We need a servo motor with its drive and position control built in, for the small axes of packing machines: label feeders, pushers and reject gates. We supply these axes to one large machine builder, who reopens the price every year. A separate drive and its motor cables now cost us cabinet space and wiring hours.

The motor must replace the present one on the same plate, with the same coupling and the same looms. Motors stand side by side, and a guard closes the space behind them. The looms arrive along the plate, from the shaft side. The air is dusty, at up to 40 °C, with no fan and no wash-down. Fitters set the motor up through a micro-USB lead from behind and want to see a status light there. The axis may not make a search movement at power-up. The machine cuts the supply for an emergency stop; no holding brake is needed.

The maker builds small motors, winds and assembles on one shift, and can spend €300,000 on new tooling.

| Need | Target or limit |
|---|---|
| Volume | 20,000 a year |
| Price | €150, then 3% less each year |
| Torque | 0.28 N m continuous; 0.7 N m for 1 s in 10 |
| Speed | 4,000 rpm at 75 V, also at peak torque |
| Supply | 24 to 75 V DC, 10 A |
| Shaft load | 58 N across, 12 mm from the mounting face; 29 N along |
| Position feedback | at least 10,000 counts a turn |
| Machine plate | aluminium, 200 × 200 × 6 mm for each motor |
| Mounting | NEMA 23: 38.1 mm pilot, four M5 cap screws on a 47.14 mm square |
| Coupling | 9.525 mm shaft, 20.6 mm long, 3 mm key |
| Looms | latching plugs, 4.2 mm pitch: 4 poles power, 8 poles signals |
| Length behind the plate | 95 mm |
| Width | 70 mm; up to 60 mm from the axis on the loom side |
| Mass | 0.75 kg |

---

## What the axis asks of the frame

Peak torque at full speed is 0.7 N m × 419 rad/s = 293 W. A geared motor drops out early: even 4:1 would need 16,000 rpm. The motor therefore drives the shaft directly.

The 58 N act 18 mm in front of the front bearing's centre, and the bearings stand 37.5 mm apart. The rear bearing takes 58 × 18 / 37.5 = 28 N and the front one 86 N.

## Where the drive, the plugs and the stator go

| Choice | Taken | Alternative | Why it loses |
|---|---|---|---|
| Drive | behind the motor | box on the loom side, 29 to 60 mm from the axis | fits, but the encoder still needs its own board, cable and cover at the rear: more parts against the price |
| Plugs | on a side shelf, facing the plate | facing rearward | only 10 mm of the 95 is left behind the cover, too little for a plug and its bend |
| Stator housing | round 50 mm stack in an aluminium body | bare 58 mm square stack between the castings | (58² − π × 25²) × 21 mm of steel adds 0.22 kg and saves about 0.05 kg of aluminium: some 0.82 kg in all |

The body is extruded rather than cast. Its section is constant, its bore needs no draft, and an extrusion die costs far less than a fourth casting die. The tooling limit and the price decide this.

## Torque from a 21 mm stack

Twelve coils sit on twelve teeth around an eight-pole magnet ring. The rotor is 26 mm over its aramid band in a 27 mm bore, so the air gap is 0.5 mm. Cogging repeats every 360 / 24 = 15°, and the ring is magnetised with 15° of skew to cancel it.

With hot magnets I estimate 0.087 N m/A. Continuous torque then takes 0.28 / 0.087 = 3.2 A and the peak 8.1 A, under a drive limit of 8.5 A. The delta winding has 3.3 Ω a phase when hot and loses 3 × (3.2/√3)² / 2 × 3.3 = 17 W. At the peak it loses about 108 W. The coils hold 46 g of copper, so one second warms them by 108 / (46 × 0.385) = 6 K. To average 17 W, the other nine seconds may take (170 − 108) / 9 = 7 W, or 0.18 N m; the real cycle has to be asked for.

Iron loss adds an estimated 3 W. The machine plate has 0.08 m² of surface; at 8 W/m²K, 20 W warm it by 31 K. With the guard closed, its front alone would warm by 62 K; the airflow behind the guard must be cleared with the buyer. With free air at 40 °C on both faces, I expect a case near 75 °C. Bare metal that hot burns skin within about a second, and the given plate alone reaches 40 + 31 = 71 °C. The cover therefore carries a hot-surface sign, a 16 mm triangle, on its back over the plug shelf. The back is level there, since even a 0.9 mm step would lift the sign's edge. The cooling time before fitters reach in has to be measured.

The stack is shrunk into the body with 0.04 to 0.14 mm of interference. At 75 °C aluminium outgrows steel by 50 × 11e-6 × 55 = 0.03 mm, so the smallest fit still grips. A pin also stops the stack from turning.

## A shaft that neither rattles nor jams

The front bearing, 10 × 26 × 8, is fixed. A sprung retainer clamps its outer ring. The rear one, 8 × 22 × 7, slides in its seat, so the shaft can grow. A wave spring pushes it forward with 32 to 64 N over the stack's tolerance. At 32 N only 3 N are left over the 29 N shaft load, within a spring's own tolerance. A stronger one must be chosen, so that this load alone doesn't push the shaft back through the front bearing's play.

Bending at the front bearing is 58 × 18 / (π × 10³ / 32) = 11 MPa. At peak torque the key presses on its flank with 147 N / (11 × 1.56 mm) = 9 MPa.

## Reading the angle away from motor dust

The code disc sits behind the rear bearing, outside the motor's room. Its 200 lines, interpolated 64-fold, give 12,800 counts. Three commutation tracks tell the drive at power-up how the magnet's poles stand, but not where in the turn the shaft is. The reading head is soldered to the control board, 1.4 mm behind the disc, which saves an encoder housing and cable. Two dowels in the rear plate locate that board.

## Two boards and one cooled wall

The control board must stand close to the disc, while the MOSFETs need the cover's wall. So there are two boards, 10 mm apart, joined by plug-in pins. The six MOSFETs, an estimated 0.2 W each, press through a silicone pad on the cover's floor. Cast pins outside it add surface for still air. The 12.5 mm bus capacitor lies beside the power board in a deeper pocket over the shelf.

The power header has two 9 A pins for each pole of the 10 A supply. Five leads, three phases and two for the winding thermistor, pass a split grommet to a latching plug. The window passes that plug, so stator and leads arrive finished.

A rubber gasket between plate and cover is squeezed from 3.0 to 2.4 mm. Four cast collars stop it there and carry the screw force.

## Materials and processes at 20,000 a year

| Piece | Material | Process | What it asks of the shape |
|---|---|---|---|
| Front flange, rear plate, cover | aluminium A380 | die-cast, then milled | draft; 0.3 mm stock on seats |
| Body | aluminium 6063-T6 | extruded, anodised, sawn, bored, tapped | constant section |
| Laminations, 60 | steel M270-35A | stamped | 0.35 mm sheet |
| Slot insulators | PPS-GF40 | moulded | drafted cheeks |
| Shaft | stainless 303 | turned, milled, ground | reliefs beside ground seats |
| Rotor core | steel C45 | turned | bored from one end |
| Bearing retainer | spring steel 301 | stamped | flat |
| Encoder hub | aluminium 6061-T6 | turned | bore and spigot in one holding |
| Gasket | NBR | moulded | parting follows the stepped joint |
| Grommet, port plug | silicone | moulded | open grooves, open cup |
| Light pipe | PC | moulded | parting under the head |
| Thermal pad | silicone | die-cut | flat |
| Boards | FR4 | placed and soldered | outline inside the cover's draft |

Bearings, magnet ring, code disc, connectors, screws, key, hot-surface sign and the wave spring are bought.

## Building and opening it

The hot body drops over the stator. The flange, with bearing and retainer, takes the rotor; a circlip goes on through the 20 mm nose bore. The key is pressed in after it, as the circlip couldn't pass the key. This end goes into the body, then the rear plate follows, the grommet, the encoder hub, the gasket and the control board. The power board is already in the cover, and the dowels guide both home. The hot-surface sign is stuck on last. Four screws open the cover again and give access to the boards. A shrunk stator can't be replaced alone.

## Check against the brief

| Target | Verdict |
|---|---|
| 0.28 N m at 40 °C | to be tested behind the closed guard; 20 W of loss estimated |
| 0.7 N m, 4,000 rpm | to be tested; 8.1 A under the 8.5 A limit, about 61 V needed |
| 24 to 75 V, 10 A | pins met; live plugging to be tested. At 24 V the motor reaches only about 2,000 rpm |
| Shaft loads | met for strength: 11 MPa, or 55 MPa with a fivefold notch effect, against some 240 MPa of fatigue strength; the shaft's axial play with both loads at once is to be tested with the stronger spring |
| Feedback, no search | counts met with the present disc: 12,800; the motor starts without a search, but the axis's position is lost with the supply, so finding home without a movement is missed; accuracy to be tested. A multi-turn absolute encoder that resolves at least 10,000 counts a turn and keeps its position without supply must replace the code disc and reading head; its price and room have to be worked out. The model below doesn't have that encoder yet and can't be released without it |
| NEMA 23 face | pilot and hole square met, screw heads missed: the ears are spot-faced to 9.5 mm, since an 8.5 mm head would ride on the 0.6 mm blend at the ear's root. The head passes the body with 0.16 mm to spare, but the hole's play takes 0.15 mm and a knurled head 0.11 mm more: the body's diagonal sides must be set further in |
| Coupling and looms | sizes met: 9.525 × 20.6 mm, 4 and 8 poles at 4.2 mm pitch; the looms' pin order and the shaft's tolerance are still needed from the buyer; the shaft comes with its key, round-ended, 3 × 3 × 14 mm |
| Length 95 mm | met: 84.6 mm; the absolute encoder may add 10.4 mm at most |
| Width 70 mm, loom side 60 mm | met: 59.2 and 52.7 mm |
| Mass 0.75 kg | met: 0.65 kg |
| USB and light at the rear | socket and light pipe face the rear; the LED isn't in the model yet and must go on the power board |
| Dust | to be tested; the shaft has no seal, only the bearing's shield; if dust passes, a sealed bearing must replace it |
| Emergency stop | the drive loses its supply, but nothing brakes the axis; its run-down has to be measured |
| Volume, price, tooling | not costed, nor timed for one shift, and both are due before release; served by the extruded body and cooling pins cast with the cover; the absolute encoder works against the price |

There is no brake chopper either. From 80 V on the bus the drive burns returned energy in the winding, which costs continuous torque on axes that brake often. How much has to be worked out from their inertia and cycle.

design.py (build123d, millimetres) builds the pieces and their assembly, and ends with product, the parts list, where each made piece names the folder of its shop programs. Its other words: bodies: what moves as one, the first standing still; joins: how the copies of a body hold; joints: a tree, each at 0 in the pose drawn; loose: taken away before the rest moves; flexible: thin and springy; cables: drawn only; order: each copy with the way it comes from, and how far; show: about six seconds of the product at work; stands: false if it is held, hung or bolted down; mounted: what a wall, door or bench holds; in_place: wound, tied or threaded where it sits; carries: the load of its use; yearly: how many are made in a year; spec: the ratings, loads, sizes and flows of such a product; drives: what moves each axis; tools: tool points with their payload; tolerances: datums, sizes and fits that matter, by piece. Part 1 of 2:

FILE: design.py
"""Integrated brushless servo motor, NEMA 23, short stack: motor, optical encoder and drive in one housing.

The motor's own frame: z runs along the shaft toward the load, z = 0 is the mounting face, the connector shelf points to -x.
The housing's pieces and the shaft share that origin; the assembly lays the motor on its side.
"""

import math
from collections import namedtuple
from functools import cache

from build123d import *


# ---- Stations along the shaft
BODY_FRONT, BODY_REAR = -8, -47.2
PLATE_RIM, GASKET_GAP = -52, 2.4
COVER_RIM = PLATE_RIM - GASKET_GAP
SHELF_STEP, RAMP_X = 2.4, (-26.6, -17.3)  # the gasket's joint steps back over a ramp
COVER_BACK, PIN_TIP = -75.2, -84.6
AXIS_HEIGHT = 29.6
STOCK, WALL, ROOT_R, LEAD_IN = 0.3, 2, 0.6, 0.4  # machining stock, die-cast wall and fillet, chamfer of seats and spigots

# ---- Screws: (diameter, pitch, clearance hole)
M3, M25 = (3, 0.5, 3.4), (2.5, 0.45, 2.8)
DRILL_POINT = 140
PORT_A, PORT_B = 12.2, 26  # the eight screw lobes of the body lie at (+-A, +-B) and (+-B, +-A)
FLANGE_SCREWS = [(PORT_A, -PORT_B), (PORT_B, PORT_A), (-PORT_A, PORT_B), (-PORT_B, -PORT_A)]
PLATE_SCREWS = [(-PORT_A, -PORT_B), (PORT_B, -PORT_A), (PORT_B, PORT_A), (-PORT_A, PORT_B)]
COVER_SCREWS = [(PORT_A, -PORT_B), (PORT_A, PORT_B)]
SHELF_X, SHELF_Y = -40, 21
SHELF_SCREWS = [(SHELF_X, -SHELF_Y), (SHELF_X, SHELF_Y)]
FLANGE_SEAT, PLATE_SEAT, COVER_SEAT, SHELF_SEAT = -2.7, -49.4, -61.1, -62.3  # where the heads bear
NOTCH_W = 6.6
PORT_THREAD, SMALL_THREAD = 7.5, 5  # tapped depths of M3 and M2.5

# ---- Front flange: NEMA 23 face
FLANGE_W, FLANGE_R, EAR_T, FLANGE_DRAFT, FRONT_EDGE_R = 58.7, 3.5, 4.1, 1.5, 1.1
MOUNT_PITCH, MOUNT_D = 47.14, 5.3  # NEMA 23 hole square; ISO 273 fine holes for M5
EAR_SEAT, EAR_SEAT_D = STOCK - EAR_T, 9.5  # spot-faced, so that a cap screw's 8.5 head clears the blend at the ear's root
PILOT_D, PILOT_H, NOSE_BORE = 38.08, 1.6, 20  # NEMA 23 pilot, 38.1 h8
FLANGE_OCTANT = [(13.7, -FLANGE_W / 2, 3), (20.6, -20.6, 6)]
SPIGOT_H, SPIGOT_PLAY, SPIGOT_WALL = 2, 0.03, 2
FLANGE_BOSS_D, FLANGE_FLOOR, RIB_T = 30.6, -2.6, 1.8

# ---- Bearings, shielded and with C3 clearance: bore, outside, width, inner ring's outside
FRONT_BEARING, REAR_BEARING, SEAT_PLAY, JOURNAL_GRIP = (10, 26, 8, 15.1), (8, 22, 7, 12.5), 0.01, 0.003  # k5 journals
JOURNAL_BAND = (-0.002, 0.004)  # k5, counted from the drawn size
FRONT_BEARING_Z, REAR_BEARING_Z = -10, -47  # rear faces
RETAINER_D, RETAINER_BORE, RETAINER_CORNER_R, RETAINER_T, RETAINER_PCD = 40, 23, 9, 0.8, 33.6
RETAINER_NIP = 0.25  # the outer ring stands so far out of its boss, and the sprung retainer clamps it with 240 N or more
BOSS_FACE = FRONT_BEARING_Z + RETAINER_NIP
RETAINER_ANGLES = (90, 210, 330)
RETAINER_SCREWS = [(RETAINER_PCD / 2 * math.cos(math.radians(a)), RETAINER_PCD / 2 * math.sin(math.radians(a))) for a in RETAINER_ANGLES]
SPRING_D, SPRING_BORE, SPRING_T, SPRING_GAP, SPRING_PRESS = 21.8, 16.2, 0.3, 1.6, 0.2  # 32 to 64 N over the stack's 0.25 either way
CLIP_GROOVE_D, CLIP_GROOVE_W, CLIP_T = 9.6, 1.1, 1  # DIN 471 for a 10 mm shaft

# ---- Body: one eighth of the extruded section, from the smooth band over the ribs and a lobe to the diagonal band
BODY_OCTANT = [(3.2, -28.9, 0.4), (4, -28.3, 0.4), (4.7, -29, 0.4), (5.4, -28.3, 0.4), (6.2, -29.1, 0.4), (7, -28.2, 0.4), (7.9, -29.2, 0.5),
               (9.2, -27.8, 0.6), (10.6, -29, 2.2), (14.1, -29, 2.2), (15.1, -25.8, 0.5), (16.3, -25.8, 0.5), (16.2, -24.5, 0.4), (17.5, -24.4, 0.5),
               (17.3, -23.2, 0.4), (18.5, -23.1, 0.4), (18.4, -21.9, 0.4), (19.3, -21.6, 0.5)]
BODY_BORE, REAR_BORE = 49, 50.06

# ---- Stator: 12 slots
SLOTS, STATOR_D, STATOR_BORE, SHEET_T, SHEETS, STACK_FRONT = 12, 50, 27, 0.35, 60, -16.6
STACK_L = SHEETS * SHEET_T
STACK_REAR, STACK_MID = STACK_FRONT - STACK_L, STACK_FRONT - STACK_L / 2
STATOR_GRIP, STATOR_BAND, STATOR_SEAT_BAND = 0.08, (-0.04, 0.04), (-0.02, 0)  # shrink fit: the body goes on at 180 C, and still grips at the rated heat
STATOR_SEAT_D, SEAT_LEAD = STATOR_D - STATOR_GRIP, 1
TOOTH_W, SHOE_R, YOKE_R = 3.6, 14.7, 21.8
CLOCK_PIN, CLOCK_R, CLOCK_ANGLE, CLOCK_GROOVE_W, CLOCK_NOTCH_D = (2, 20), 25.3, 150, 2.05, 2.3  # the stack's notch slides over a pin in a groove of the extrusion
PEG_R, PEG_ANGLES, PEG_D, PEG_L, PEG_HOLE = 23.3, (-60, 60), 1.4, 1.5, 1.5  # they locate the insulators on the stack
END_PLATE_D, END_PLATE_BORE, END_PLATE_T, CHEEK_T, CHEEK_H, CHEEK_DRAFT = 48.4, 27.5, 1, 1, 3.1, 0.6
GATE_FLAT, GATE_ANGLE = 23.4, 90  # a flat of the rim keeps the gate's vestige off the body's bore, and the weld line off pegs and terminals
LINER_T, LINER_PLAY, WEDGE_SIZE, WEDGE_R = 0.25, 0.02, (0.4, 3.5), 14.9
WOUND_L, COIL_WINDOW = STACK_L + 2 * END_PLATE_T, TOOTH_W + 2 * LINER_T + 0.2
COIL_FROM, COIL_TO, COIL_GAP = 15.15, 21.45, 0.55  # two gaps make the winding needle's way
TERMINALS, TERMINAL_R, TERMINAL_D, TERMINAL_L, TERMINAL_OUT, TERMINAL_BOSS = (-30, 0, 30), 22.85, 1, 5, 2.4, (2.7, 3)
TERMINAL_TIP = STACK_REAR - END_PLATE_T - CHEEK_H - TERMINAL_OUT

# ---- Rotor: 8 poles, 0.5 air gap
CORE_D, CORE_BORE, CORE_L, CORE_LIP_D, CORE_LIP, CORE_GRIP = 20.6, 11, 22, 21.8, 0.5, 0.03
MAGNET_D, MAGNET_BORE, MAGNET_L, ROTOR_D = 25.6, 20.7, 21, 26
CORE_FRONT, CORE_SEAT_L = STACK_FRONT + CORE_LIP, 10

# ---- Shaft: 3/8 inch with a 3 mm keyway (ISO 773)
SHAFT_D, SHAFT_OUT, SHAFT_STEP = 9.525, 20.6, 0.6
KEY_W, KEY_H, KEY_DEPTH, KEY_L, KEY_Z = 3, 3, 1.8, 14, 12
COLLAR_D, STUB_D, STUB_GRIP, STUB_FRONT, SHAFT_END, EASED = 13, 6, 0.02, -50.8, -55.5, 0.1
STUB_BAND = (-0.001, 0.007)  # s6 in the encoder hub's H7, counted from the drawn size

# ---- Encoder: 200 lines with 64-fold interpolation, an index, and three commutation tracks
HUB_D, HUB_SPIGOT_D, HUB_SPIGOT_H, DISC_Z = 14, 10, 1, -55
DISC_D, DISC_BORE, DISC_T, DISC_LINES, TRACK_R, LINE_L, LINE_W, INDEX_R, INDEX_L = 26, 10.02, 0.1, 200, 11.6, 1.4, 0.18, 10.2, 0.8
POLE_PAIRS, SECTOR_RADII, SECTOR_W = 4, (7.6, 8.4, 9.2), 0.5
READER_SIZE, READER_AT = (4, 6.4, 1.6), (0, -10)

# ---- Outlines of rear plate, gasket and cover: corners (x, y, radius) of the half below the x axis
LOBED_OCTANT = [(9.3, -29.1, 2), (10.8, -AXIS_HEIGHT, 3), (15.2, -AXIS_HEIGHT, 2.9), (15.7, -26.3, 0.9), (20.8, -20.8, 6)]
SHELF_HALF = [(-53.2, 0, 60), (-50.2, -25, 10), (-30.6, -25, 2), (-28.4, -25.9, 2.5), (-26.3, -25.2, 1.5), (-15.9, -25.3, 1.2),
              (-15, -AXIS_HEIGHT, 2.9), (-10.8, -AXIS_HEIGHT, 3), (-9.3, -29.1, 2)]
FRAME_HALF = [(-51.2, 0, 60), (-50, -14, 8), (-48.3, -19.3, 2.5), (-23.2, -19.3, 4), (-19.6, -24.9, 0.8), (-17, -24.9, 0.8)]
ROOM_SHELF = [(-51, 0, 60), (-49.2, -15.7, 2.5), (-34.6, -15.7, 5), (-34.6, -23, 1.6)]
# The lands of plate and cover both pass inside the four plate screws, so that the gasket is squeezed all round
LAND_HALF = [(-7.3, -21, 4.6), (-7.1, -27, 1.4), (6.6, -27, 1.6), (7.5, -20.7, 4), (18.1, -20.7, 3), (21, -17.8, 3), (21, -7.3, 4.6), (27, -7.1, 1.4)]
ROOM_SIDE = [(-18.5, -23.1, 1.5), (-16.5, -21, 3), *LAND_HALF]
ROOM_HALF = [*ROOM_SHELF, *ROOM_SIDE]
TRAY_HALF = [(-31, -17.4, 1.5), (-22, -17.4, 4), (-19.5, -21, 3), *LAND_HALF]
WELL_X, WELL_Y = -33, 16.3  # a wall parts the headers' well from the tray
WELL_HALF = [(-48.1, 0, 60), (-46.7, -WELL_Y, 1.5), (WELL_X, -WELL_Y, 1.2)]
GASKET_HALF = [(WELL_X + 0.6, -23, 1.6), *ROOM_SIDE]

# ---- Rear plate
PLATE_PARTING, PARTING_STEP, SHELF_TOP, SHELF_FROM, FRAME_TOP, PLATE_DRAFT = -48.7, 0.15, -51.4, -18.6, -47.5, 2  # the die leaves a seam round the rim
SHELF_BOSS_D, LATCH_ROOM = 7, (4.8, 6)  # room for a plug's latch to ride over its ramp
WEB_FRONT, WEB_REAR, REAR_BOSS_D, REAR_BOSS_FRONT, REAR_FLOOR, REAR_HOLE_D = -47.4, -49.5, 26.6, -39.6, -50.2, 10
CONTROL_POSTS, POST_D = [(-30, -16.2), (17, -15), (17, 15), (-30, 16.2)], 5.6
SHELF_POST, SHELF_POST_D = (-47.2, 0), 5  # holds the board beyond the headers against the plugs' push and pull
CONTROL_SCREWS = [*CONTROL_POSTS, SHELF_POST]
GROMMET_AT, LEAD_WINDOW = (17.5, 0), (6.6, 16.6)  # the window passes the finished motor plug
GROMMET_GRIP, GROMMET_LIP, GROMMET_NOSE, GROMMET_TAIL, LEAD_D = 0.1, 0.4, 0.9, 3.5, 1.3

# ---- Gasket
GASKET_SQUEEZE, GASKET_INSET, GASKET_RELIEF_R, GASKET_RELIEF_OUT = 0.6, 0.15, 6, 7.5
HUG, SLEEVE_H, SLEEVE_L = 0.15, 2, 10  # a web hugs both headers, and its sleeve is squeezed between them and the well's wall
LIMITER_D = 5  # four collars of the rear plate pass through the gasket and take the cover screws' force

# ---- Cover
COVER_DRAFT, ROOM_DRAFT, FLUTE_W, EDGE_R, BACK_EDGE_R = 0.9, 1.4, 7, 0.5, 0.4
COVER_FLOOR = COVER_BACK + WALL
POCKET_X, POCKET_BACK = -33.7, -81.5  # level over the whole shelf, for the hot-surface sign
STEP_X, STEP_HALF, STEP_BACK = -22.3, 15.6, -78.7
POWER_BOSSES, EJECTOR_BOSS, BOSS_D = [(-31.2, -16.3), (10.8, -12.9), (16, 16), (-31.2, 16.3)], (21, -8.2), 6
LUG_CORE_D, LUG_CORE_L, LUG_CORE_IN = 4.4, 14, 0.5  # cores out the wall behind each plate screw
PIN_D, PIN_DRAFT, PIN_X0, PIN_PITCH_X, PIN_PITCH_Y = 3.1, 4, -28.8, 4.4, 7
PIN_ROWS = [(-3, 3), (-2.5, 2.5), (-3, 3), (-2.5, 2.5), (-3, 3), (-3.5, 3.5), (-3, 3), (-3.5, 3.5), (-3, 3), (-2.5, 2.5), (-2, -1), None, (-2, -2)]  # first and last pin of each column
PIN_WEBS = [((0, -2), (1, -2.5)), ((7, -2.5), (8, -3))]  # pins (column, row) that a thin web ties together
USB_AT, COLLAR_SIZE, COLLAR_BACK, WELL_SIZE, USB_WINDOW = (19.6, 4.1), (12.4, 16), -82.5, (8.6, 12.2), (4.2, 9.4)  # well for a micro-B plug
PLUG_WALL, PLUG_GRIP, PLUG_TAB = 1.4, 0.25, (4, 3.6, 1.5)
LIGHT_AT, LIGHT_D, LIGHT_HEAD_D, LIGHT_HEAD_T, LIGHT_L = (PIN_X0 + 8 * PIN_PITCH_X, PIN_PITCH_Y), 3, 4.6, 1, 2.4
LIGHT_SEAT, LIGHT_SEAT_D = COVER_FLOOR - 0.6, 6
SIGN_AT, SIGN_SIDE, SIGN_T = (-42.4, 1.8), 16, 0.2

# ---- Boards and what stands on them
BOARD_T, BOARD_PLAY, CONTROL_FRONT, SOCKET_H, PIN_BASE_H, POST_L = 1.6, 0.6, -58.1, 7.1, 2.5, 3.8
STACK_PLAY = 0.4  # the cover seats before the sockets bottom on their headers
CONTROL_REAR = CONTROL_FRONT - BOARD_T
POWER_FRONT = CONTROL_REAR - SOCKET_H - STACK_PLAY - PIN_BASE_H
POWER_REAR = POWER_FRONT - BOARD_T
BOARD_HOLE, LEAD_NOTCH_X, LEAD_NOTCH_W = 2.7, 14.5, 15
# Two dowels of the rear plate locate the control board to the shaft, and enter the power board 1 mm before the stacks' contacts meet
GUIDE_PIN, GUIDE_DEPTH, GUIDE_GRIP, GUIDE_LEAD, GUIDE_HOLE, GUIDE_RELIEF = (2.5, 22), 6, 0.02, 0.3, 2.6, LIGHT_D + 0.1
GUIDES = [(PIN_X0 + column * PIN_PITCH_X, row * PIN_PITCH_Y) for column, row in ((6, -3), (1, 2.5))]  # each ends in the root of a cooling pin
GUIDE_DRILL, GUIDE_TIP = (2.3, GUIDE_DEPTH + 0.8), CONTROL_FRONT + GUIDE_DEPTH - GUIDE_PIN[1]
RELIEF_FLOOR = GUIDE_TIP - 0.1
HEADER_X, HEADER_W, HEADER_H, HEADER_PITCH, HEADER_ROWS = -38.9, 9.6, 12.8, 4.2, (2.55, -2.95)  # Mini-Fit Jr. 5566
POWER_HEADER, SIGNAL_HEADER = (-10.4, 2), (6.2, 4)  # y, columns
Strip = namedtuple("Strip", "x y turn columns rows pitch width pin hole")  # a pin header and its socket between the boards
POWER_STACK, SIGNAL_STACK = Strip(-27.5, 0, 90, 5, 1, 5.08, 6.35, 1.14, 1.75), Strip(-0.3, 20.4, 0, 7, 2, 2, 4, 0.5, 0.8)
MOTOR_SOCKET_X, MOTOR_PITCH, MOTOR_POLES, MOTOR_PEGS, MOTOR_SOCKET_H, MOTOR_MOUTH, MOTOR_PLUG_OUT = -5, 3, 5, (4.32, 3.85), 4.4, 8.9, 7.4  # Micro-Fit 3.0 43650
FET_X, FET_PITCH, FET_SIZE = -12.5, 6.2, (6, 5, 1)
FET_Y = [(k - 2.5) * FET_PITCH for k in range(6)]
PAD_SIZE, PAD_T, PAD_SQUEEZE = (8, 37), 1, 0.25
PLATEAU = POWER_REAR - FET_SIZE[2] - PAD_T + PAD_SQUEEZE
CAP_D, CAP_L, CAP_AT, CAP_PITCH, CAP_LEAD_Y = 12.5, 20, (-42.1, 10.7, -72.6), 5, 12.3  # the pocket leaves room for the longest can and its vent
CAP_EDGE, BEAD_L = -35.1, 18  # the board's edge beside the can, and the glue between them
USB_SIZE = (2.9, 7.5, 5.4)
USB_PINS = [(0.5 * (-1) ** k - 0.28, 0.65 * (k - 2)) for k in range(5)]
USB_LEGS, USB_SLOT = [(0, -3.575), (0, 3.575)], (1.35, 0.6)  # plated slots for the shell's legs
SENSOR_ANGLE, SENSOR_R, SENSOR_SIZE = 60, 18.3, (2.4, 3, 1.6)


# ======================================================================= Sketch and feature helpers
def mirrored(half):
    """The whole outline from its half below the x axis."""
    return [*half, *((x, -y, r) for x, y, r in reversed(half) if y)]


def quadrant(octant):
    """An eighth of an outline and its mirror image about the diagonal."""
    return [*octant, *((-y, -x, r) for x, y, r in reversed(octant) if x != -y)]


def eightfold(octant):
    """The whole outline from one eighth of it."""
    return [corner for k in range(4) for corner in turned(quadrant(octant), 90 * k)]


def turned(corners, angle, at=(0, 0)):
    c, s = math.cos(math.radians(angle)), math.sin(math.radians(angle))
    return [(at[0] + x * c - y * s, at[1] + x * s + y * c, r) for x, y, r in corners]


def polar(radius, angle):
    return radius * math.cos(math.radians(angle)), radius * math.sin(math.radians(angle))


def oblong(x0, x1, y0, y1, r):
    return [(x0, y0, r), (x1, y0, r), (x1, y1, r), (x0, y1, r)]


def centred(at, size, r):
    return oblong(at[0] - size[0] / 2, at[0] + size[0] / 2, at[1] - size[1] / 2, at[1] + size[1] / 2, r)


def tie(start, end, width, round_ends=False):
    """The outline of a web between two places, or of a boss round both."""
    past = width / 2 if round_ends else 0
    bar = oblong(-past, math.dist(start, end) + past, -width / 2, width / 2, max(past - 0.1, 0))
    return turned(bar, math.degrees(math.atan2(end[1] - start[1], end[0] - start[0])), start)


def notch(at, flare):
    """A U round a screw's head that opens toward the nearest side of the housing and flares toward the nearest corner."""
    w, bearing = NOTCH_W / 2, math.degrees(math.atan2(at[1], at[0]))
    side = 90 * round(bearing / 90)
    right, left = (0, flare) if bearing > side else (flare, 0)
    return turned([(-w, -w, w - 0.05), (8, -w - right, 0), (8, w + left, 0), (-w, w, w - 0.05)], side, at)


def profile(corners, grow=0, z=0):
    """A polygon with rounded corners (x, y, radius), listed anticlockwise, grown by so much all round."""
    points, bends = [Vector(x, y, z) for x, y, _ in corners], []
    for k, (_, _, r) in enumerate(corners):
        before, after = (points[k] - points[k - 1]).normalized(), (points[(k + 1) % len(points)] - points[k]).normalized()
        turn = math.atan2(before.cross(after).Z, before.dot(after))
        corner = points[k] + (before + after).cross(Vector(0, 0, 1)) * (grow / (1 + math.cos(turn)))
        reach = r and max(r + (grow if turn > 0 else -grow), 0.1) * math.tan(abs(turn) / 2)
        bends.append((corner - before * reach, before, corner + after * reach))
    edges = []
    for (start, way, end), (following, _, _) in zip(bends, bends[1:] + bends[:1]):
        if (end - start).length > 1e-6:
            edges.append(Edge.make_tangent_arc(start, way, end))
        edges.append(Edge.make_line(end, following))
    return Face(Wire(edges))


def drafted(corners, z0, z1, draft, grow=0, round_end=0):
    """A prism that has the outline at z0 and narrows by the draft toward z1, where its edge may be rounded."""
    shrink = abs(z1 - z0) * math.tan(math.radians(draft))
    prism = Solid.make_loft([profile(corners, grow, z0).outer_wire(), profile(corners, grow - shrink, z1).outer_wire()], ruled=True)
    return prism.fillet(round_end, prism.faces().sort_by(Axis.Z)[-1 if z1 > z0 else 0].edges()) if round_end else prism


def peg(at, d, z0, z1, draft, round_end=0):
    """A round boss or core pin of diameter d at z0 that narrows by the draft toward z1."""
    length = abs(z1 - z0)
    cone = Solid.make_cone(d / 2, d / 2 - length * math.tan(math.radians(draft)), length, Plane((*at, z0), z_dir=(0, 0, z1 - z0)))
    return cone.fillet(round_end, cone.faces().sort_by(Axis.Z)[-1 if z1 > z0 else 0].edges()) if round_end else cone


def stud(at, d, z0, z1, draft, round_end=0):
    """A peg that blends into the face at z0, on a foot that is sunk in that face."""
    post = peg(at, d, z0, z1, draft, round_end) + peg(at, d + 2 * ROOT_R + 0.4, z0, z0 - math.copysign(0.1, z1 - z0), 3)
    return post.fillet(ROOT_R, [edge for edge in post.edges().filter_by(GeomType.CIRCLE) if abs(edge.radius - d / 2) < 1e-4 and edge.is_closed])


def lathed(points, at=(0, 0)):
    """A solid of revolution from its half section (radius, z)."""
    section = Face(Wire.make_polygon([(at[0] + r, at[1], z) for r, z in points]))
    return Solid.revolve(section, 360, Axis((*at, 0), (0, 0, 1)))


def bore(at, d, z0, z1):
    return lathed([(0, z0), (d / 2, z0), (d / 2, z1), (0, z1)], at)


def drilled_depth(screw, thread):
    """How deep the tap drill's full diameter goes."""
    return thread + 2 * screw[1]


def drill_point(d):
    return d / 2 / math.tan(math.radians(DRILL_POINT / 2))


def tapped(at, screw, z, way, thread):
    """A blind tapped hole from the face at z, with the tap drill's run-on and point."""
    r, core, deep = screw[0] / 2, (screw[0] - screw[1]) / 2, drilled_depth(screw, thread)
    point = drill_point(2 * core)
    return lathed([(radius, z + way * depth) for radius, depth in [(0, 0), (r, 0), (r, thread), (core, thread), (core, deep), (0, deep + point)]], at)


def behind_joint(z):
    """All that lies behind the stepped joint whose main level is z."""
    line = [(-90, z - SHELF_STEP, 0), (-90, -130, 0), (70, -130, 0), (70, z, 0), (RAMP_X[1], z, 10), (RAMP_X[0], z - SHELF_STEP, 10)]
    return Solid.extrude(Plane.XZ.offset(-70) * profile(line), (0, -140, 0))


def grid(xs, ys):
    return [(x, y) for x in xs for y in ys]


def spaced(count, pitch, middle=0):
    return [middle + (k - (count - 1) / 2) * pitch for k in range(count)]


ON_BASE = (Align.CENTER, Align.CENTER, Align.MIN)
UNDER_BASE = (Align.CENTER, Align.CENTER, Align.MAX)
RIM = mirrored([*SHELF_HALF, *quadrant(LOBED_OCTANT)])
ROOM = mirrored(ROOM_HALF)


# ======================================================================= Front flange
def flange_notches():
    return [drafted(notch(at, 0), STOCK + 1, FLANGE_SEAT, 3, grow=0.1) for at in FLANGE_SCREWS]


@cache
def cast_flange():
    """The flange as it leaves the die."""
    seat_d, seat_floor, spigot_end = FRONT_BEARING[1], FRONT_BEARING_Z + FRONT_BEARING[2], BOSS_FACE - STOCK
    with BuildPart() as hollow:  # the ring-shaped room between bearing boss and spigot
        add(peg((0, 0), BODY_BORE - 2 * SPIGOT_WALL + 0.6, FRONT_BEARING_Z - 2, FLANGE_FLOOR, 3))
        add(peg((0, 0), FLANGE_BOSS_D + 1, FLANGE_FLOOR + 1, BOSS_FACE - STOCK, 3), mode=Mode.SUBTRACT)
        for angle, at in zip(RETAINER_ANGLES, RETAINER_SCREWS):
            add(peg(at, POST_D + 1, FLANGE_FLOOR + 1, BOSS_FACE - STOCK, 3), mode=Mode.SUBTRACT)
            for turn in (angle, angle + 60):
                rib = turned(oblong(14, 24, -RIB_T / 2, RIB_T / 2, 0), turn)
                add(drafted(rib, FLANGE_FLOOR + 1, BODY_FRONT + 1, 3, grow=0.2), mode=Mode.SUBTRACT)
        fillet(hollow.faces().group_by(Axis.Z)[-1].edges(), ROOT_R)
    square, octagon = centred((0, 0), (FLANGE_W, FLANGE_W), FLANGE_R), eightfold(FLANGE_OCTANT)
    with BuildPart() as roots:  # the blends at the roots of the four ears
        add(drafted(octagon, STOCK, BODY_FRONT - STOCK, FLANGE_DRAFT))
        add(drafted(octagon, STOCK, -EAR_T, 0, grow=2))
        fillet(roots.faces().filter_by(Axis.Z).sort_by(Axis.Z)[1].inner_wires()[0].edges(), ROOT_R)
        add(drafted(square, STOCK, BODY_FRONT - STOCK, FLANGE_DRAFT, grow=-EDGE_R - 0.05), mode=Mode.INTERSECT)
    with BuildPart() as flange:
        add(drafted(square, STOCK, -EAR_T, FLANGE_DRAFT, round_end=EDGE_R))
        add(drafted(octagon, STOCK, BODY_FRONT - STOCK, FLANGE_DRAFT))
        add(roots.part)
        add(flange_notches(), mode=Mode.SUBTRACT)
        fillet(flange.faces().sort_by(Axis.Z)[-1].outer_wire().edges(), FRONT_EDGE_R)
        add(peg((0, 0), BODY_BORE + 3 * STOCK, BODY_FRONT, spigot_end, 3))
        add(peg((0, 0), PILOT_D + 3 * STOCK, 0, PILOT_H + STOCK, 3))
        add(hollow.part, mode=Mode.SUBTRACT)
        add(peg((0, 0), seat_d - 2 * STOCK, FRONT_BEARING_Z - 1, seat_floor - STOCK, 2), mode=Mode.SUBTRACT)
        add(peg((0, 0), NOSE_BORE - 2 * STOCK, seat_floor - 1, PILOT_H + 1, 2), mode=Mode.SUBTRACT)
    return flange.part


def make_front_flange():
    seat, pilot, spigot = (FRONT_BEARING[1] + SEAT_PLAY) / 2, PILOT_D / 2, (BODY_BORE - SPIGOT_PLAY) / 2
    seat_floor, end = FRONT_BEARING_Z + FRONT_BEARING[2], BOSS_FACE
    with BuildPart() as flange:
        add(cast_flange())
        machined = [(NOSE_BORE / 2, PILOT_H - LEAD_IN), (NOSE_BORE / 2 + LEAD_IN, PILOT_H), (pilot - LEAD_IN, PILOT_H), (pilot, PILOT_H - LEAD_IN), (pilot, 0),
                    (50, 0), (50, BODY_FRONT), (spigot, BODY_FRONT), (spigot, end + LEAD_IN), (spigot - LEAD_IN, end),
                    (seat + LEAD_IN, end), (seat, end + LEAD_IN), (seat, seat_floor), (NOSE_BORE / 2, seat_floor)]
        add(lathed(machined), mode=Mode.INTERSECT)
        ears = grid(spaced(2, MOUNT_PITCH), spaced(2, MOUNT_PITCH))
        add([bore(at, EAR_SEAT_D, EAR_SEAT, BODY_FRONT - 1) for at in ears], mode=Mode.SUBTRACT)
        with Locations((0, 0, EAR_SEAT)), GridLocations(MOUNT_PITCH, MOUNT_PITCH, 2, 2), Locations(Rot(180, 0, 0)):
            CounterSinkHole(MOUNT_D / 2, MOUNT_D / 2 + 0.3, depth=EAR_T + 1, counter_sink_angle=90)
        add([bore(at, M3[2], 0, BODY_FRONT) for at in FLANGE_SCREWS], mode=Mode.SUBTRACT)
        add([tapped(at, M25, end, 1, SMALL_THREAD) for at in RETAINER_SCREWS], mode=Mode.SUBTRACT)
    return flange.part


RETAINER_WINDOW = [(*polar(RETAINER_BORE, angle), RETAINER_CORNER_R) for angle in RETAINER_ANGLES]  # a rounded triangle about the bore


def make_retainer():
    """Drawn flat, as stamped. The window's corners clear the bearing, so the screws seat flat; its three sides spring over the outer ring."""
    with BuildPart() as retainer:
        with BuildSketch():
            Circle(RETAINER_D / 2)
            add(profile(RETAINER_WINDOW), mode=Mode.SUBTRACT)
            with Locations(*RETAINER_SCREWS):
                Circle(M25[2] / 2, mode=Mode.SUBTRACT)
        extrude(amount=RETAINER_T)
    return retainer.part


# ======================================================================= Body and stator
def clock_groove():
    """The extruded groove for the stator's pin."""
    r = CLOCK_GROOVE_W / 2
    return profile(turned(oblong(CLOCK_R - 3, CLOCK_R + r, -r, r, r - 0.05), CLOCK_ANGLE))


def body_bores():
    """Half section of the bores from the rear: the plate's spigot, the stator's seat with its lead-in and shoulder, the flange's spigot."""
    rear, seat, front = REAR_BORE / 2, STATOR_SEAT_D / 2, BODY_BORE / 2
    return [(rear + LEAD_IN, BODY_REAR), (rear, BODY_REAR + LEAD_IN), (rear, STACK_REAR - 2 * SEAT_LEAD), (seat, STACK_REAR - SEAT_LEAD),
            (seat, STACK_FRONT), (front, STACK_FRONT)]


def make_body():
    front = BODY_BORE / 2
    with BuildPart() as body:
        with BuildSketch(Plane.XY.offset(BODY_REAR)):
            add(profile(eightfold(BODY_OCTANT)))
            add(clock_groove(), mode=Mode.SUBTRACT)
        extrude(amount=BODY_FRONT - BODY_REAR)
        add(lathed([(0, BODY_REAR), *body_bores(), (front, BODY_FRONT - LEAD_IN), (front + LEAD_IN, BODY_FRONT), (0, BODY_FRONT)]), mode=Mode.SUBTRACT)
        add([tapped(at, M3, BODY_FRONT, -1, PORT_THREAD) for at in FLANGE_SCREWS], mode=Mode.SUBTRACT)
        add([tapped(at, M3, BODY_REAR, 1, PORT_THREAD) for at in PLATE_SCREWS + COVER_SCREWS], mode=Mode.SUBTRACT)
    return body.part


def slot(side, floor, floor_r):
    """The corners of one slot, from those on the flank of the tooth that lies along x."""
    half = 180 / SLOTS
    flank = turned(side, -half)
    return turned([*flank, (floor / math.cos(math.radians(half)), 0, floor_r), *((x, -y, r) for x, y, r in reversed(flank))], half)


STATOR_SLOT = slot([(12.5, 2.3, 0), (14.4, 2.8, 0.2), (SHOE_R, TOOTH_W / 2, 0.3), (YOKE_R, TOOTH_W / 2, 0.5)], YOKE_R, 2)


def make_lamination():
    with BuildPart() as sheet:
        with BuildSketch():
            Circle(STATOR_D / 2)
            Circle(STATOR_BORE / 2, mode=Mode.SUBTRACT)
            with PolarLocations(0, SLOTS):
                add(profile(STATOR_SLOT), mode=Mode.SUBTRACT)
            with Locations(polar(CLOCK_R, CLOCK_ANGLE)):
                Circle(CLOCK_NOTCH_D / 2, mode=Mode.SUBTRACT)
            with Locations(*[polar(PEG_R, angle) for angle in PEG_ANGLES]):
                Circle(PEG_HOLE / 2, mode=Mode.SUBTRACT)
        extrude(amount=SHEET_T)
    return sheet.part


def winding_room():
    """The bore and the twelve slots of an insulator, as one star."""
    one = slot([(END_PLATE_BORE / 2, 2.6, 0), (SHOE_R - 0.3, 2.75, 0), (SHOE_R, TOOTH_W / 2 - 0.05, 0), (YOKE_R, TOOTH_W / 2 - 0.05, 0.4)], YOKE_R, 2)
    return drafted([c for k in range(SLOTS) for c in turned(one, 360 / SLOTS * k)], 0, END_PLATE_T + CHEEK_H, -CHEEK_DRAFT)


@cache
def make_insulator():
    """End plate on z = 0 with two pegs and a flat for the gate, cheeks that keep the coil ends on their teeth, and three bosses for the terminals."""
    top = END_PLATE_T + CHEEK_H
    with BuildPart() as insulator:
        with BuildSketch():
            Circle(END_PLATE_D / 2)
            with PolarLocations(GATE_FLAT, 1, GATE_ANGLE):
                Rectangle(END_PLATE_D, END_PLATE_D, align=(Align.MIN, Align.CENTER), mode=Mode.SUBTRACT)
        extrude(amount=END_PLATE_T)
        add(drafted([(*polar((YOKE_R + CHEEK_T) / math.cos(math.pi / SLOTS), 360 / SLOTS * (k + 0.5)), 3) for k in range(SLOTS)], END_PLATE_T, top, CHEEK_DRAFT))
        add(peg((0, 0), 2 * YOKE_R - 0.2, END_PLATE_T, top, -CHEEK_DRAFT), mode=Mode.SUBTRACT)
        add(peg((0, 0), 2 * SHOE_R + 0.6, END_PLATE_T, top, CHEEK_DRAFT))
        add(winding_room(), mode=Mode.SUBTRACT)
        for angle in TERMINALS:
            add(drafted(turned(centred((TERMINAL_R - 0.05, 0), TERMINAL_BOSS, 0.8), angle), END_PLATE_T, top, CHEEK_DRAFT))
            add(bore(polar(TERMINAL_R, angle), TERMINAL_D, top, top + TERMINAL_OUT - TERMINAL_L), mode=Mode.SUBTRACT)
        add([peg(polar(PEG_R, angle), PEG_D, 0, -PEG_L, 1, round_end=0.3) for angle in PEG_ANGLES])
    return insulator.part


def make_slot_liner():
    """Paper folded to the slot, from one tooth shoe to the next; it runs on through both end plates."""
    outside = slot([(SHOE_R - 1, TOOTH_W / 2, 0), (YOKE_R, TOOTH_W / 2, 0.5)], YOKE_R, 2)
    with BuildPart() as liner:
        with BuildSketch():
            add(profile(outside, -LINER_PLAY))
            add(profile(outside, -LINER_PLAY - LINER_T), mode=Mode.SUBTRACT)
            Circle(SHOE_R + 0.35, mode=Mode.SUBTRACT)
        extrude(amount=WOUND_L / 2, both=True)
    return liner.part


def make_slot_wedge():
    """Slid in behind the tooth shoes after winding; it shuts the slot's mouth."""
    with BuildPart() as wedge:
        Box(*WEDGE_SIZE, WOUND_L)
    return wedge.part


def coil_build(radius):
    """How thick the wire lies on a tooth at this radius."""
    return radius * math.tan(math.pi / SLOTS) - COIL_GAP - COIL_WINDOW / 2


def coil_end(radius):
    """The z of a coil's rear end."""
    return STACK_REAR - END_PLATE_T - coil_build(radius)


def make_coil():
    """62 turns on the tooth that lies along x; over their enamel they fill 60% of its 13.9 mm2 a side. Drawn as one solid."""
    with BuildPart() as coil:
        for radius in (COIL_FROM, COIL_TO):
            with BuildSketch(Plane.YZ.offset(radius)):
                RectangleRounded(COIL_WINDOW + 2 * coil_build(radius), WOUND_L + 2 * coil_build(radius), coil_build(radius))
        loft(ruled=True)
        Box(2 * YOKE_R, COIL_WINDOW, WOUND_L, mode=Mode.SUBTRACT)
    return coil.part


def make_winding_sensor():
    with BuildPart() as sensor:
        Box(*SENSOR_SIZE, align=UNDER_BASE)
        fillet(sensor.faces().sort_by(Axis.Z)[0].edges(), 0.5)
    return sensor.part


# ======================================================================= Rotor
def shaft_outline(stock=0):
    """Half section from the output end to the encoder stub; stock lies on the ground diameters."""
    out, collar, core = SHAFT_D / 2 + stock, COLLAR_D / 2, (CORE_BORE + CORE_GRIP) / 2 + stock
    front, rear, stub = (FRONT_BEARING[0] + JOURNAL_GRIP) / 2 + stock, (REAR_BEARING[0] + JOURNAL_GRIP) / 2 + stock, (STUB_D + STUB_GRIP) / 2 + stock
    nose, neck, tail = (FRONT_BEARING[0] - EASED) / 2, (CORE_BORE - EASED) / 2, (REAR_BEARING[0] - EASED) / 2
    groove, core_end, rear_seat = FRONT_BEARING_Z + FRONT_BEARING[2], CORE_FRONT - CORE_SEAT_L, REAR_BEARING_Z + REAR_BEARING[2]
    return [(SHAFT_D / 2 - 0.5, SHAFT_OUT), (out, SHAFT_OUT - 0.5 - stock), (out, SHAFT_STEP), (nose, SHAFT_STEP - 0.4),
            (nose, groove + CLIP_GROOVE_W), (CLIP_GROOVE_D / 2, groove + CLIP_GROOVE_W), (CLIP_GROOVE_D / 2, groove), (front, groove),
            (front, FRONT_BEARING_Z), (collar, FRONT_BEARING_Z), (collar, CORE_FRONT), (core, CORE_FRONT), (core, core_end), (neck, core_end - 0.5),
            (neck, rear_seat + 0.3), (neck - 0.3, rear_seat), (rear, rear_seat), (rear, REAR_BEARING_Z), (tail, REAR_BEARING_Z - 0.5),
            (tail, STUB_FRONT + 0.3), (tail - 0.3, STUB_FRONT), (stub, STUB_FRONT), (stub, SHAFT_END + LEAD_IN + stock), (STUB_D / 2 - LEAD_IN, SHAFT_END)]


def make_shaft():
    with BuildPart() as shaft:
        add(lathed([(0, SHAFT_OUT), *shaft_outline(), (0, SHAFT_END)]))
        with BuildSketch(Plane.XZ.offset(SHAFT_D / 2)), Locations((0, KEY_Z)):
            SlotOverall(KEY_L, KEY_W, rotation=90)
        extrude(amount=-KEY_DEPTH, mode=Mode.SUBTRACT)
    return shaft.part


def make_rotor_core():
    """The magnet ring stops against the lip at z = 0."""
    with BuildPart() as core:
        Cylinder(CORE_D / 2, CORE_L, align=UNDER_BASE)
        Cylinder(CORE_LIP_D / 2, CORE_LIP, align=UNDER_BASE)
        Hole(CORE_BORE / 2)
        chamfer(core.edges().filter_by(GeomType.CIRCLE).group_by(SortBy.RADIUS)[0], 0.5)
        chamfer(core.faces().sort_by(Axis.Z)[0].outer_wire().edges(), 0.3)
    return core.part


def make_magnet():
    """One ring with eight poles. They are skewed by 15 degrees over its length, one period of the cogging, which so cancels."""
    with BuildPart() as magnet:
        Cylinder(MAGNET_D / 2, MAGNET_L, align=UNDER_BASE)
        Hole(MAGNET_BORE / 2)
        chamfer(magnet.edges().filter_by(GeomType.CIRCLE), 0.2)
    return magnet.part


def make_magnet_band():
    with BuildPart() as band:
        Cylinder(ROTOR_D / 2, MAGNET_L, align=UNDER_BASE)
        Hole(MAGNET_D / 2 + 0.015)
    return band.part


def make_encoder_hub():
    """The disc lies on the shoulder, z = 0, and is centred by the spigot."""
    with BuildPart() as hub:
        Cylinder(HUB_D / 2, STUB_FRONT - DISC_Z, align=ON_BASE)
        Cylinder(HUB_SPIGOT_D / 2, HUB_SPIGOT_H, align=UNDER_BASE)
        Hole(STUB_D / 2)
        chamfer([*hub.faces().sort_by(Axis.Z)[0].edges(), *hub.faces().sort_by(Axis.Z)[-1].edges()], 0.3)
    return hub.part


def make_encoder_disc():
    """Etched foil. The three sector tracks, a third of a pole pair apart, give the rotor's angle at power-up."""
    pair = 360 / POLE_PAIRS
    with BuildPart() as disc:
        with BuildSketch():
            Circle(DISC_D / 2)
            Circle(DISC_BORE / 2, mode=Mode.SUBTRACT)
            with PolarLocations(TRACK_R, DISC_LINES):
                Rectangle(LINE_L, LINE_W, mode=Mode.SUBTRACT)
            with Locations((INDEX_R, 0)):
                Rectangle(INDEX_L, LINE_W, mode=Mode.SUBTRACT)
            for phase, radius in enumerate(SECTOR_RADII):
                with PolarLocations(0, POLE_PAIRS, phase * pair / 3):
                    SlotArc(Edge.make_circle(radius, start_angle=2, end_angle=pair / 2 - 2), SECTOR_W, mode=Mode.SUBTRACT)
        extrude(amount=DISC_T)
    return disc.part


# ======================================================================= Rear plate and gasket
def header_length(columns):
    return HEADER_W + (columns - 2) * HEADER_PITCH


def plate_notches():
    return [drafted(notch(at, 2.4), PLATE_RIM - 4, PLATE_SEAT, 3, grow=0.1) for at in PLATE_SCREWS]


def over_shelf():
    """The room in front of the connector shelf."""
    return drafted(oblong(-70, SHELF_FROM, -40, 40, 0), PLATE_PARTING + 1, SHELF_TOP, 3)


def header_windows():
    """A window round each header, with room for the plug's latch."""
    windows = []
    for y, columns in (POWER_HEADER, SIGNAL_HEADER):
        size, side = (HEADER_W + 1.2, header_length(columns) + 1.2), HEADER_X - HEADER_W / 2
        windows.append(drafted(centred((HEADER_X, y), size, 0.9), WEB_REAR - 0.5, FRAME_TOP + 0.5, 3))
        latch = oblong(side - LATCH_ROOM[0], side + 2, y - LATCH_ROOM[1] / 2, y + LATCH_ROOM[1] / 2, 0.9)
        windows.append(drafted(latch, FRAME_TOP + 0.5, PLATE_RIM - SHELF_STEP - 1, -2))
    return windows


def grommet_grooves():
    return [bore((0, y), LEAD_D, -GROMMET_TAIL, WEB_FRONT - WEB_REAR + GROMMET_NOSE) for y in spaced(MOTOR_POLES, MOTOR_PITCH)]


def lead_window():
    return drafted(centred(GROMMET_AT, LEAD_WINDOW, 1), WEB_FRONT + 0.3, WEB_REAR - 0.3, -3)


@cache
def cast_rear_plate():
    """The rear plate as it leaves the die."""
    face, seat_floor = BODY_REAR + STOCK, REAR_BEARING_Z - SPRING_GAP
    with BuildPart() as plate:
        add(drafted(RIM, PLATE_PARTING, PLATE_RIM - SHELF_STEP - 1, PLATE_DRAFT))
        add(behind_joint(PLATE_RIM), mode=Mode.SUBTRACT)
        add(over_shelf(), mode=Mode.SUBTRACT)
        add(drafted(mirrored(FRAME_HALF), SHELF_TOP, FRAME_TOP, 3, round_end=0.4))
        add([peg(at, SHELF_BOSS_D, SHELF_TOP, BODY_REAR, 3, round_end=EDGE_R) for at in SHELF_SCREWS])
        add(drafted(eightfold(LOBED_OCTANT), PLATE_PARTING, face, 4, grow=-PARTING_STEP))
        add(plate_notches(), mode=Mode.SUBTRACT)
        for screws, rim in ((COVER_SCREWS, PLATE_RIM), (SHELF_SCREWS, PLATE_RIM - SHELF_STEP)):
            add([peg(at, LIMITER_D, rim, rim - GASKET_GAP, 2) for at in screws])
        # Toward the motor: spigot, bearing boss and ribs
        add(peg((0, 0), REAR_BORE + 3 * STOCK, face, BODY_REAR + SPIGOT_H, 3))
        add(peg((0, 0), REAR_BORE - 2 * SPIGOT_WALL, BODY_REAR + SPIGOT_H + 1, WEB_FRONT, 3, round_end=0.8), mode=Mode.SUBTRACT)
        add(stud((0, 0), REAR_BOSS_D, WEB_FRONT, REAR_BOSS_FRONT, 1.5))
        for angle in (-150, -75, 75, 150):
            add(drafted(turned(oblong(12, 24, -RIB_T / 2, RIB_T / 2, 0), angle), WEB_FRONT - 0.5, BODY_REAR + SPIGOT_H - 0.5, 3))
        add(peg((0, 0), REAR_BEARING[1] - 2 * STOCK, REAR_BOSS_FRONT + 1, seat_floor + STOCK, 2), mode=Mode.SUBTRACT)
        # Toward the boards: tray, the seat's floor, posts, and the headers' well
        add(drafted(mirrored(TRAY_HALF), PLATE_RIM - SHELF_STEP - 1, WEB_REAR, 3, grow=0.15, round_end=0.8), mode=Mode.SUBTRACT)
        add(peg((0, 0), REAR_BOSS_D - 1, WEB_REAR, REAR_FLOOR, 30))
        add([peg(at, POST_D + 0.5, WEB_REAR, CONTROL_FRONT - STOCK, 2) for at in CONTROL_POSTS[:-1] + GUIDES[:-1]])
        add(drafted(tie(CONTROL_POSTS[-1], GUIDES[-1], POST_D + 0.5, round_ends=True), WEB_REAR, CONTROL_FRONT - STOCK, 2))
        add(drafted(mirrored(WELL_HALF), PLATE_RIM - SHELF_STEP - 1, WEB_REAR, 3, grow=0.05), mode=Mode.SUBTRACT)
        add(peg(SHELF_POST, SHELF_POST_D + 0.6, WEB_REAR, CONTROL_FRONT - STOCK, 2))
        add([*header_windows(), lead_window()], mode=Mode.SUBTRACT)
        add(peg((0, 0), REAR_HOLE_D, REAR_FLOOR - 0.5, seat_floor + 1, 3), mode=Mode.SUBTRACT)
    return plate.part


def make_rear_plate():
    seat, spigot = (REAR_BEARING[1] + 2 * SEAT_PLAY) / 2, (REAR_BORE - SPIGOT_PLAY) / 2
    top, seat_floor = BODY_REAR + SPIGOT_H, REAR_BEARING_Z - SPRING_GAP
    with BuildPart() as plate:
        add(cast_rear_plate())
        add(lathed([(spigot, BODY_REAR), (35, BODY_REAR), (35, top), (spigot - LEAD_IN, top), (spigot, top - LEAD_IN)]), mode=Mode.SUBTRACT)
        add(lathed([(0, seat_floor), (seat, seat_floor), (seat, REAR_BOSS_FRONT - LEAD_IN), (seat + LEAD_IN, REAR_BOSS_FRONT), (0, REAR_BOSS_FRONT)]), mode=Mode.SUBTRACT)
        add([bore(at, M3[2], BODY_REAR, COVER_RIM) for at in PLATE_SCREWS + COVER_SCREWS], mode=Mode.SUBTRACT)
        add([bore(at, M3[0], BODY_REAR, COVER_RIM - SHELF_STEP) for at in SHELF_SCREWS], mode=Mode.SUBTRACT)
        split(bisect_by=Plane.XY.offset(CONTROL_FRONT))
        add([tapped(at, M25, CONTROL_FRONT, 1, SMALL_THREAD) for at in CONTROL_SCREWS], mode=Mode.SUBTRACT)
        r, core = (GUIDE_PIN[0] - GUIDE_GRIP) / 2, GUIDE_DRILL[0] / 2
        reamed = [(0, 0), (r + GUIDE_LEAD, 0), (r, GUIDE_LEAD), (r, GUIDE_DEPTH), (core, GUIDE_DEPTH), (core, GUIDE_DRILL[1]), (0, GUIDE_DRILL[1] + drill_point(2 * core))]
        add([lathed([(radius, CONTROL_FRONT + depth) for radius, depth in reamed], at) for at in GUIDES], mode=Mode.SUBTRACT)
    return plate.part

@cache
def make_gasket():
    """Drawn at its free thickness: the screws squeeze it by a fifth, down to the limiters."""
    front, rear = PLATE_RIM + GASKET_SQUEEZE / 2, COVER_RIM - GASKET_SQUEEZE / 2
    with BuildPart() as gasket:
        with BuildSketch(Plane.XY.offset(front + 1)):
            add(profile(RIM, -GASKET_INSET))
            add(profile(mirrored(GASKET_HALF)), mode=Mode.SUBTRACT)
            with Locations(*[Vector(at) + Vector(at).normalized() * GASKET_RELIEF_OUT for at in PLATE_SCREWS]):
                Circle(GASKET_RELIEF_R, mode=Mode.SUBTRACT)
            with Locations(*COVER_SCREWS, *SHELF_SCREWS):
                Circle(LIMITER_D / 2 + 0.05, mode=Mode.SUBTRACT)
            with Locations(*CONTROL_POSTS):
                Circle(POST_D / 2 + 0.2, mode=Mode.SUBTRACT)
            with Locations(SHELF_POST):
                Circle(SHELF_POST_D / 2, mode=Mode.SUBTRACT)
        extrude(amount=rear - SHELF_STEP - front - 2)
        add(behind_joint(front), mode=Mode.INTERSECT)
        add(behind_joint(rear), mode=Mode.SUBTRACT)
        web = front - SHELF_STEP
        add(drafted(oblong(WELL_X - SLEEVE_L, WELL_X, -WELL_Y, WELL_Y, 1.2), web, web + SLEEVE_H, 3, grow=0.1))
        with BuildSketch(Plane.XY.offset(front)):
            for y, columns in (POWER_HEADER, SIGNAL_HEADER):
                with Locations((HEADER_X, y)):
                    RectangleRounded(HEADER_W - 2 * HUG, header_length(columns) - 2 * HUG, 0.3)
        extrude(amount=rear - SHELF_STEP - front, mode=Mode.SUBTRACT)
    return gasket.part


@cache
def make_grommet():
    """One of two halves that close round the five leads and are pushed into the window; its waist runs from z = 0 through the web."""
    web, outline = WEB_FRONT - WEB_REAR, centred((0, 0), LEAD_WINDOW, 1)
    with BuildPart() as grommet:
        add(drafted(outline, 0, -GROMMET_TAIL, 0, grow=GROMMET_LIP + GROMMET_GRIP))
        add(drafted(outline, web, 0, -3, grow=GROMMET_GRIP))
        add(drafted(outline, web, web + GROMMET_NOSE, 30, grow=GROMMET_LIP))
        add(grommet_grooves(), mode=Mode.SUBTRACT)
        split(bisect_by=Plane.YZ)
    return grommet.part


# ======================================================================= Cover
def pin_at(column, row):
    return PIN_X0 + column * PIN_PITCH_X, row * PIN_PITCH_Y


def pin_places():
    places = [pin_at(column, rows[0] + k) for column, rows in enumerate(PIN_ROWS) if rows for k in range(round(rows[1] - rows[0]) + 1)]
    return [at for at in places if math.dist(at, LIGHT_AT) > 1]


def flutes():
    """The round recesses in which the cover's screws sit; each narrows toward its seat."""
    w, back, cutters = FLUTE_W / 2, POCKET_BACK - 1, []
    side = [(-w - 3, -4.2, 0), (w + 5, -4.2, 0), (w + 5, 0.4, 0), (w, 0, 0.6), (w, w, w - 0.8), (-w, w, w - 0.05), (-w, -2.9, 1.1)]
    shelf = [(-12, -6, 0), (w + 3, -6, 0), (w + 3, -4.6, 0), (w + 0.6, -3.7, 1.2), (w, w, w - 0.05), (-w - 0.1, w, w - 0.4), (-w - 0.6, -1.7, 2.2), (-w - 3.9, -1.7, 2.4), (-12, 1.6, 0)]
    for corners, at, seat in ((side, COVER_SCREWS[0], COVER_SEAT), (shelf, SHELF_SCREWS[0], SHELF_SEAT)):
        cutter = drafted(turned(corners, 0, at), seat, back, -COVER_DRAFT)
        cutters += [cutter, cutter.mirror(Plane.XZ)]
    return cutters


def lug_cores():
    places = [Vector(at) - Vector(at).normalized() * LUG_CORE_IN for at in PLATE_SCREWS]
    return [peg((p.X, p.Y), LUG_CORE_D, COVER_RIM + 0.1, COVER_RIM - LUG_CORE_L, 2.5, round_end=0.8) for p in places]


def usb_well():
    return drafted(centred(USB_AT, WELL_SIZE, 2), COVER_BACK, COLLAR_BACK - 1, -2)


@cache
def cast_cover():
    """The cover as it leaves the die."""
    rim = COVER_RIM + 0.5
    with BuildPart() as shell:
        add(drafted(RIM, rim, POCKET_BACK, COVER_DRAFT, round_end=1.2))
        add(behind_joint(COVER_RIM), mode=Mode.INTERSECT)
        beside_pocket = mirrored([(POCKET_X, -17.2, 3), (POCKET_X - 5, -17.2, 0), (POCKET_X - 5, -40, 0), (60, -40, 0)])
        add(drafted(beside_pocket, COVER_BACK, POCKET_BACK - 1, -2), mode=Mode.SUBTRACT)
        back = shell.faces().filter_by(Axis.Z).filter_by_position(Axis.Z, COVER_BACK - 0.1, COVER_BACK + 0.1)[0]
        fillet([edge for edge in back.edges() if abs(edge.center().Y) > SHELF_Y + 2 or edge.center().X > 0], BACK_EDGE_R)
        add(flutes(), mode=Mode.SUBTRACT)
    with BuildPart() as room:
        add(drafted(ROOM, rim, COVER_FLOOR, ROOM_DRAFT, round_end=0.8))
        for x1, half, floor in ((POCKET_X - WALL + 0.2, 15.1, POCKET_BACK + WALL), (STEP_X - WALL, 12.9, STEP_BACK + WALL)):
            add(drafted(mirrored([(-50.2, 0, 60), (-48.5, -half, 1.5), (x1, -half, 1.5)]), COVER_FLOOR + 1, floor, 2, round_end=0.8))
        add(drafted(centred((FET_X, 0), (PAD_SIZE[0] + 2, PAD_SIZE[1] + 2), 1.5), COVER_FLOOR - 0.1, PLATEAU + STOCK, 20), mode=Mode.SUBTRACT)
        add([peg(at, POST_D, COVER_FLOOR - 0.1, POWER_REAR + STOCK, 3) for at in POWER_BOSSES], mode=Mode.SUBTRACT)
    with BuildPart() as cover:
        add(shell.part)
        add(drafted(oblong(POCKET_X - 3, STEP_X, -STEP_HALF, STEP_HALF, 2), COVER_BACK, STEP_BACK, 2, round_end=EDGE_R))
        add([stud(at, BOSS_D, COVER_BACK, STEP_BACK - 0.2, 3, round_end=0.7) for at in [*POWER_BOSSES, EJECTOR_BOSS]])
        add(drafted(centred(USB_AT, COLLAR_SIZE, 3), COVER_BACK, COLLAR_BACK, 2))
        add(usb_well(), mode=Mode.SUBTRACT)
        tab_notch = centred((USB_AT[0], USB_AT[1] + COLLAR_SIZE[1] / 2), (PLUG_TAB[0] + 0.6, 6), 0)
        add(drafted(tab_notch, COLLAR_BACK + PLUG_TAB[2], COLLAR_BACK - 1, -5), mode=Mode.SUBTRACT)
        add([(peg if x < STEP_X and abs(y) < STEP_HALF else stud)((x, y), PIN_D, COVER_BACK, PIN_TIP, PIN_DRAFT, round_end=0.6) for x, y in pin_places()])
        add([drafted(tie(pin_at(*first), pin_at(*second), 2.2), COVER_BACK, PIN_TIP + 0.3, 3) for first, second in PIN_WEBS])
        add(lug_cores(), mode=Mode.SUBTRACT)
        add(room.part, mode=Mode.SUBTRACT)
        add(drafted(centred(USB_AT, USB_WINDOW, 1), COVER_FLOOR + 0.5, COVER_BACK - 0.5, 3), mode=Mode.SUBTRACT)
    return cover.part


def make_cover():
    with BuildPart() as cover:
        add(cast_cover())
        add(drafted(centred((FET_X, 0), (PAD_SIZE[0] + 3, PAD_SIZE[1] + 3), 0), PLATEAU, PLATEAU + 1, 0), mode=Mode.SUBTRACT)
        add([bore(at, POST_D, POWER_REAR, POWER_REAR + 1) for at in POWER_BOSSES], mode=Mode.SUBTRACT)
        add([tapped(at, M25, POWER_REAR, -1, SMALL_THREAD) for at in POWER_BOSSES], mode=Mode.SUBTRACT)
        add([bore(at, M3[2], COVER_RIM, SHELF_SEAT - 1) for at in COVER_SCREWS + SHELF_SCREWS], mode=Mode.SUBTRACT)
        add(bore(LIGHT_AT, LIGHT_SEAT_D, COVER_FLOOR, LIGHT_SEAT), mode=Mode.SUBTRACT)
        add(bore(LIGHT_AT, LIGHT_D + 0.1, LIGHT_SEAT, COVER_BACK), mode=Mode.SUBTRACT)
        relief = [(0, COVER_FLOOR), (GUIDE_RELIEF / 2, COVER_FLOOR), (GUIDE_RELIEF / 2, RELIEF_FLOOR), (0, RELIEF_FLOOR - drill_point(GUIDE_RELIEF))]
        add([lathed(relief, at) for at in GUIDES], mode=Mode.SUBTRACT)
    return cover.part


def make_thermal_pad():
    with BuildPart() as pad:
        with BuildSketch():
            RectangleRounded(*PAD_SIZE, 1)
        extrude(amount=PAD_T)
    return pad.part


def make_light_pipe():
    """Its head lies in a counterbore of the cover's floor, z = 0."""
    with BuildPart() as pipe:
        add(peg((0, 0), LIGHT_HEAD_D, 0, LIGHT_HEAD_T, 2))
        add(peg((0, 0), LIGHT_D, 0, -LIGHT_L, 0.5, round_end=0.6))
    return pipe.part


@cache
def make_port_plug():
    """A rubber cup over the USB socket; its rim, z = 0, stands on the floor of the well."""
    depth = COLLAR_BACK - COVER_BACK
    with BuildPart() as plug:
        add(drafted(centred((0, 0), WELL_SIZE, 2), 0, depth, -2, grow=PLUG_GRIP))
        with Locations((0, WELL_SIZE[1] / 2, depth)):
            Box(*PLUG_TAB, align=(Align.CENTER, Align.MIN, Align.MIN))
        add(drafted(centred((0, 0), WELL_SIZE, 2), 0, depth + PLUG_TAB[2], 1, grow=PLUG_GRIP - PLUG_WALL, round_end=0.5), mode=Mode.SUBTRACT)
    return plug.part


# ======================================================================= Boards
def header_pins(columns):
    return grid(HEADER_ROWS, spaced(columns, HEADER_PITCH))


def stack_pins(strip):
    return grid(spaced(strip.columns, strip.pitch), spaced(strip.rows, strip.pitch))


def board_inset(z):
    """How far a board whose rear face is at z stays inside the outline of the cover's room."""
    return round(BOARD_PLAY + (COVER_RIM - z) * math.tan(math.radians(ROOM_DRAFT)), 1)


def control_outline():
    w = LEAD_NOTCH_W / 2 - board_inset(CONTROL_REAR)
    return profile(mirrored([*ROOM_HALF[:-2], (ROOM_HALF[-2][0], -w, 1.8), (LEAD_NOTCH_X + board_inset(CONTROL_REAR), -w, 1.5)]), -board_inset(CONTROL_REAR))


def power_outline():
    """The bus capacitor lies beside the board, its leads on a tab."""
    inset, edge, top = board_inset(POWER_REAR), ROOM_SHELF[2][0], -ROOM_SHELF[2][1]
    near = CAP_AT[1] + 0.3 - inset
    tab = [(-48.4, top, 2), (-48.4, near, 2), (CAP_EDGE - inset, near, 0.1), (CAP_EDGE - inset, -top, 3), (edge, -top - 3, 3)]
    return profile([*tab, *mirrored(ROOM_HALF[2:])[1:]], -inset)
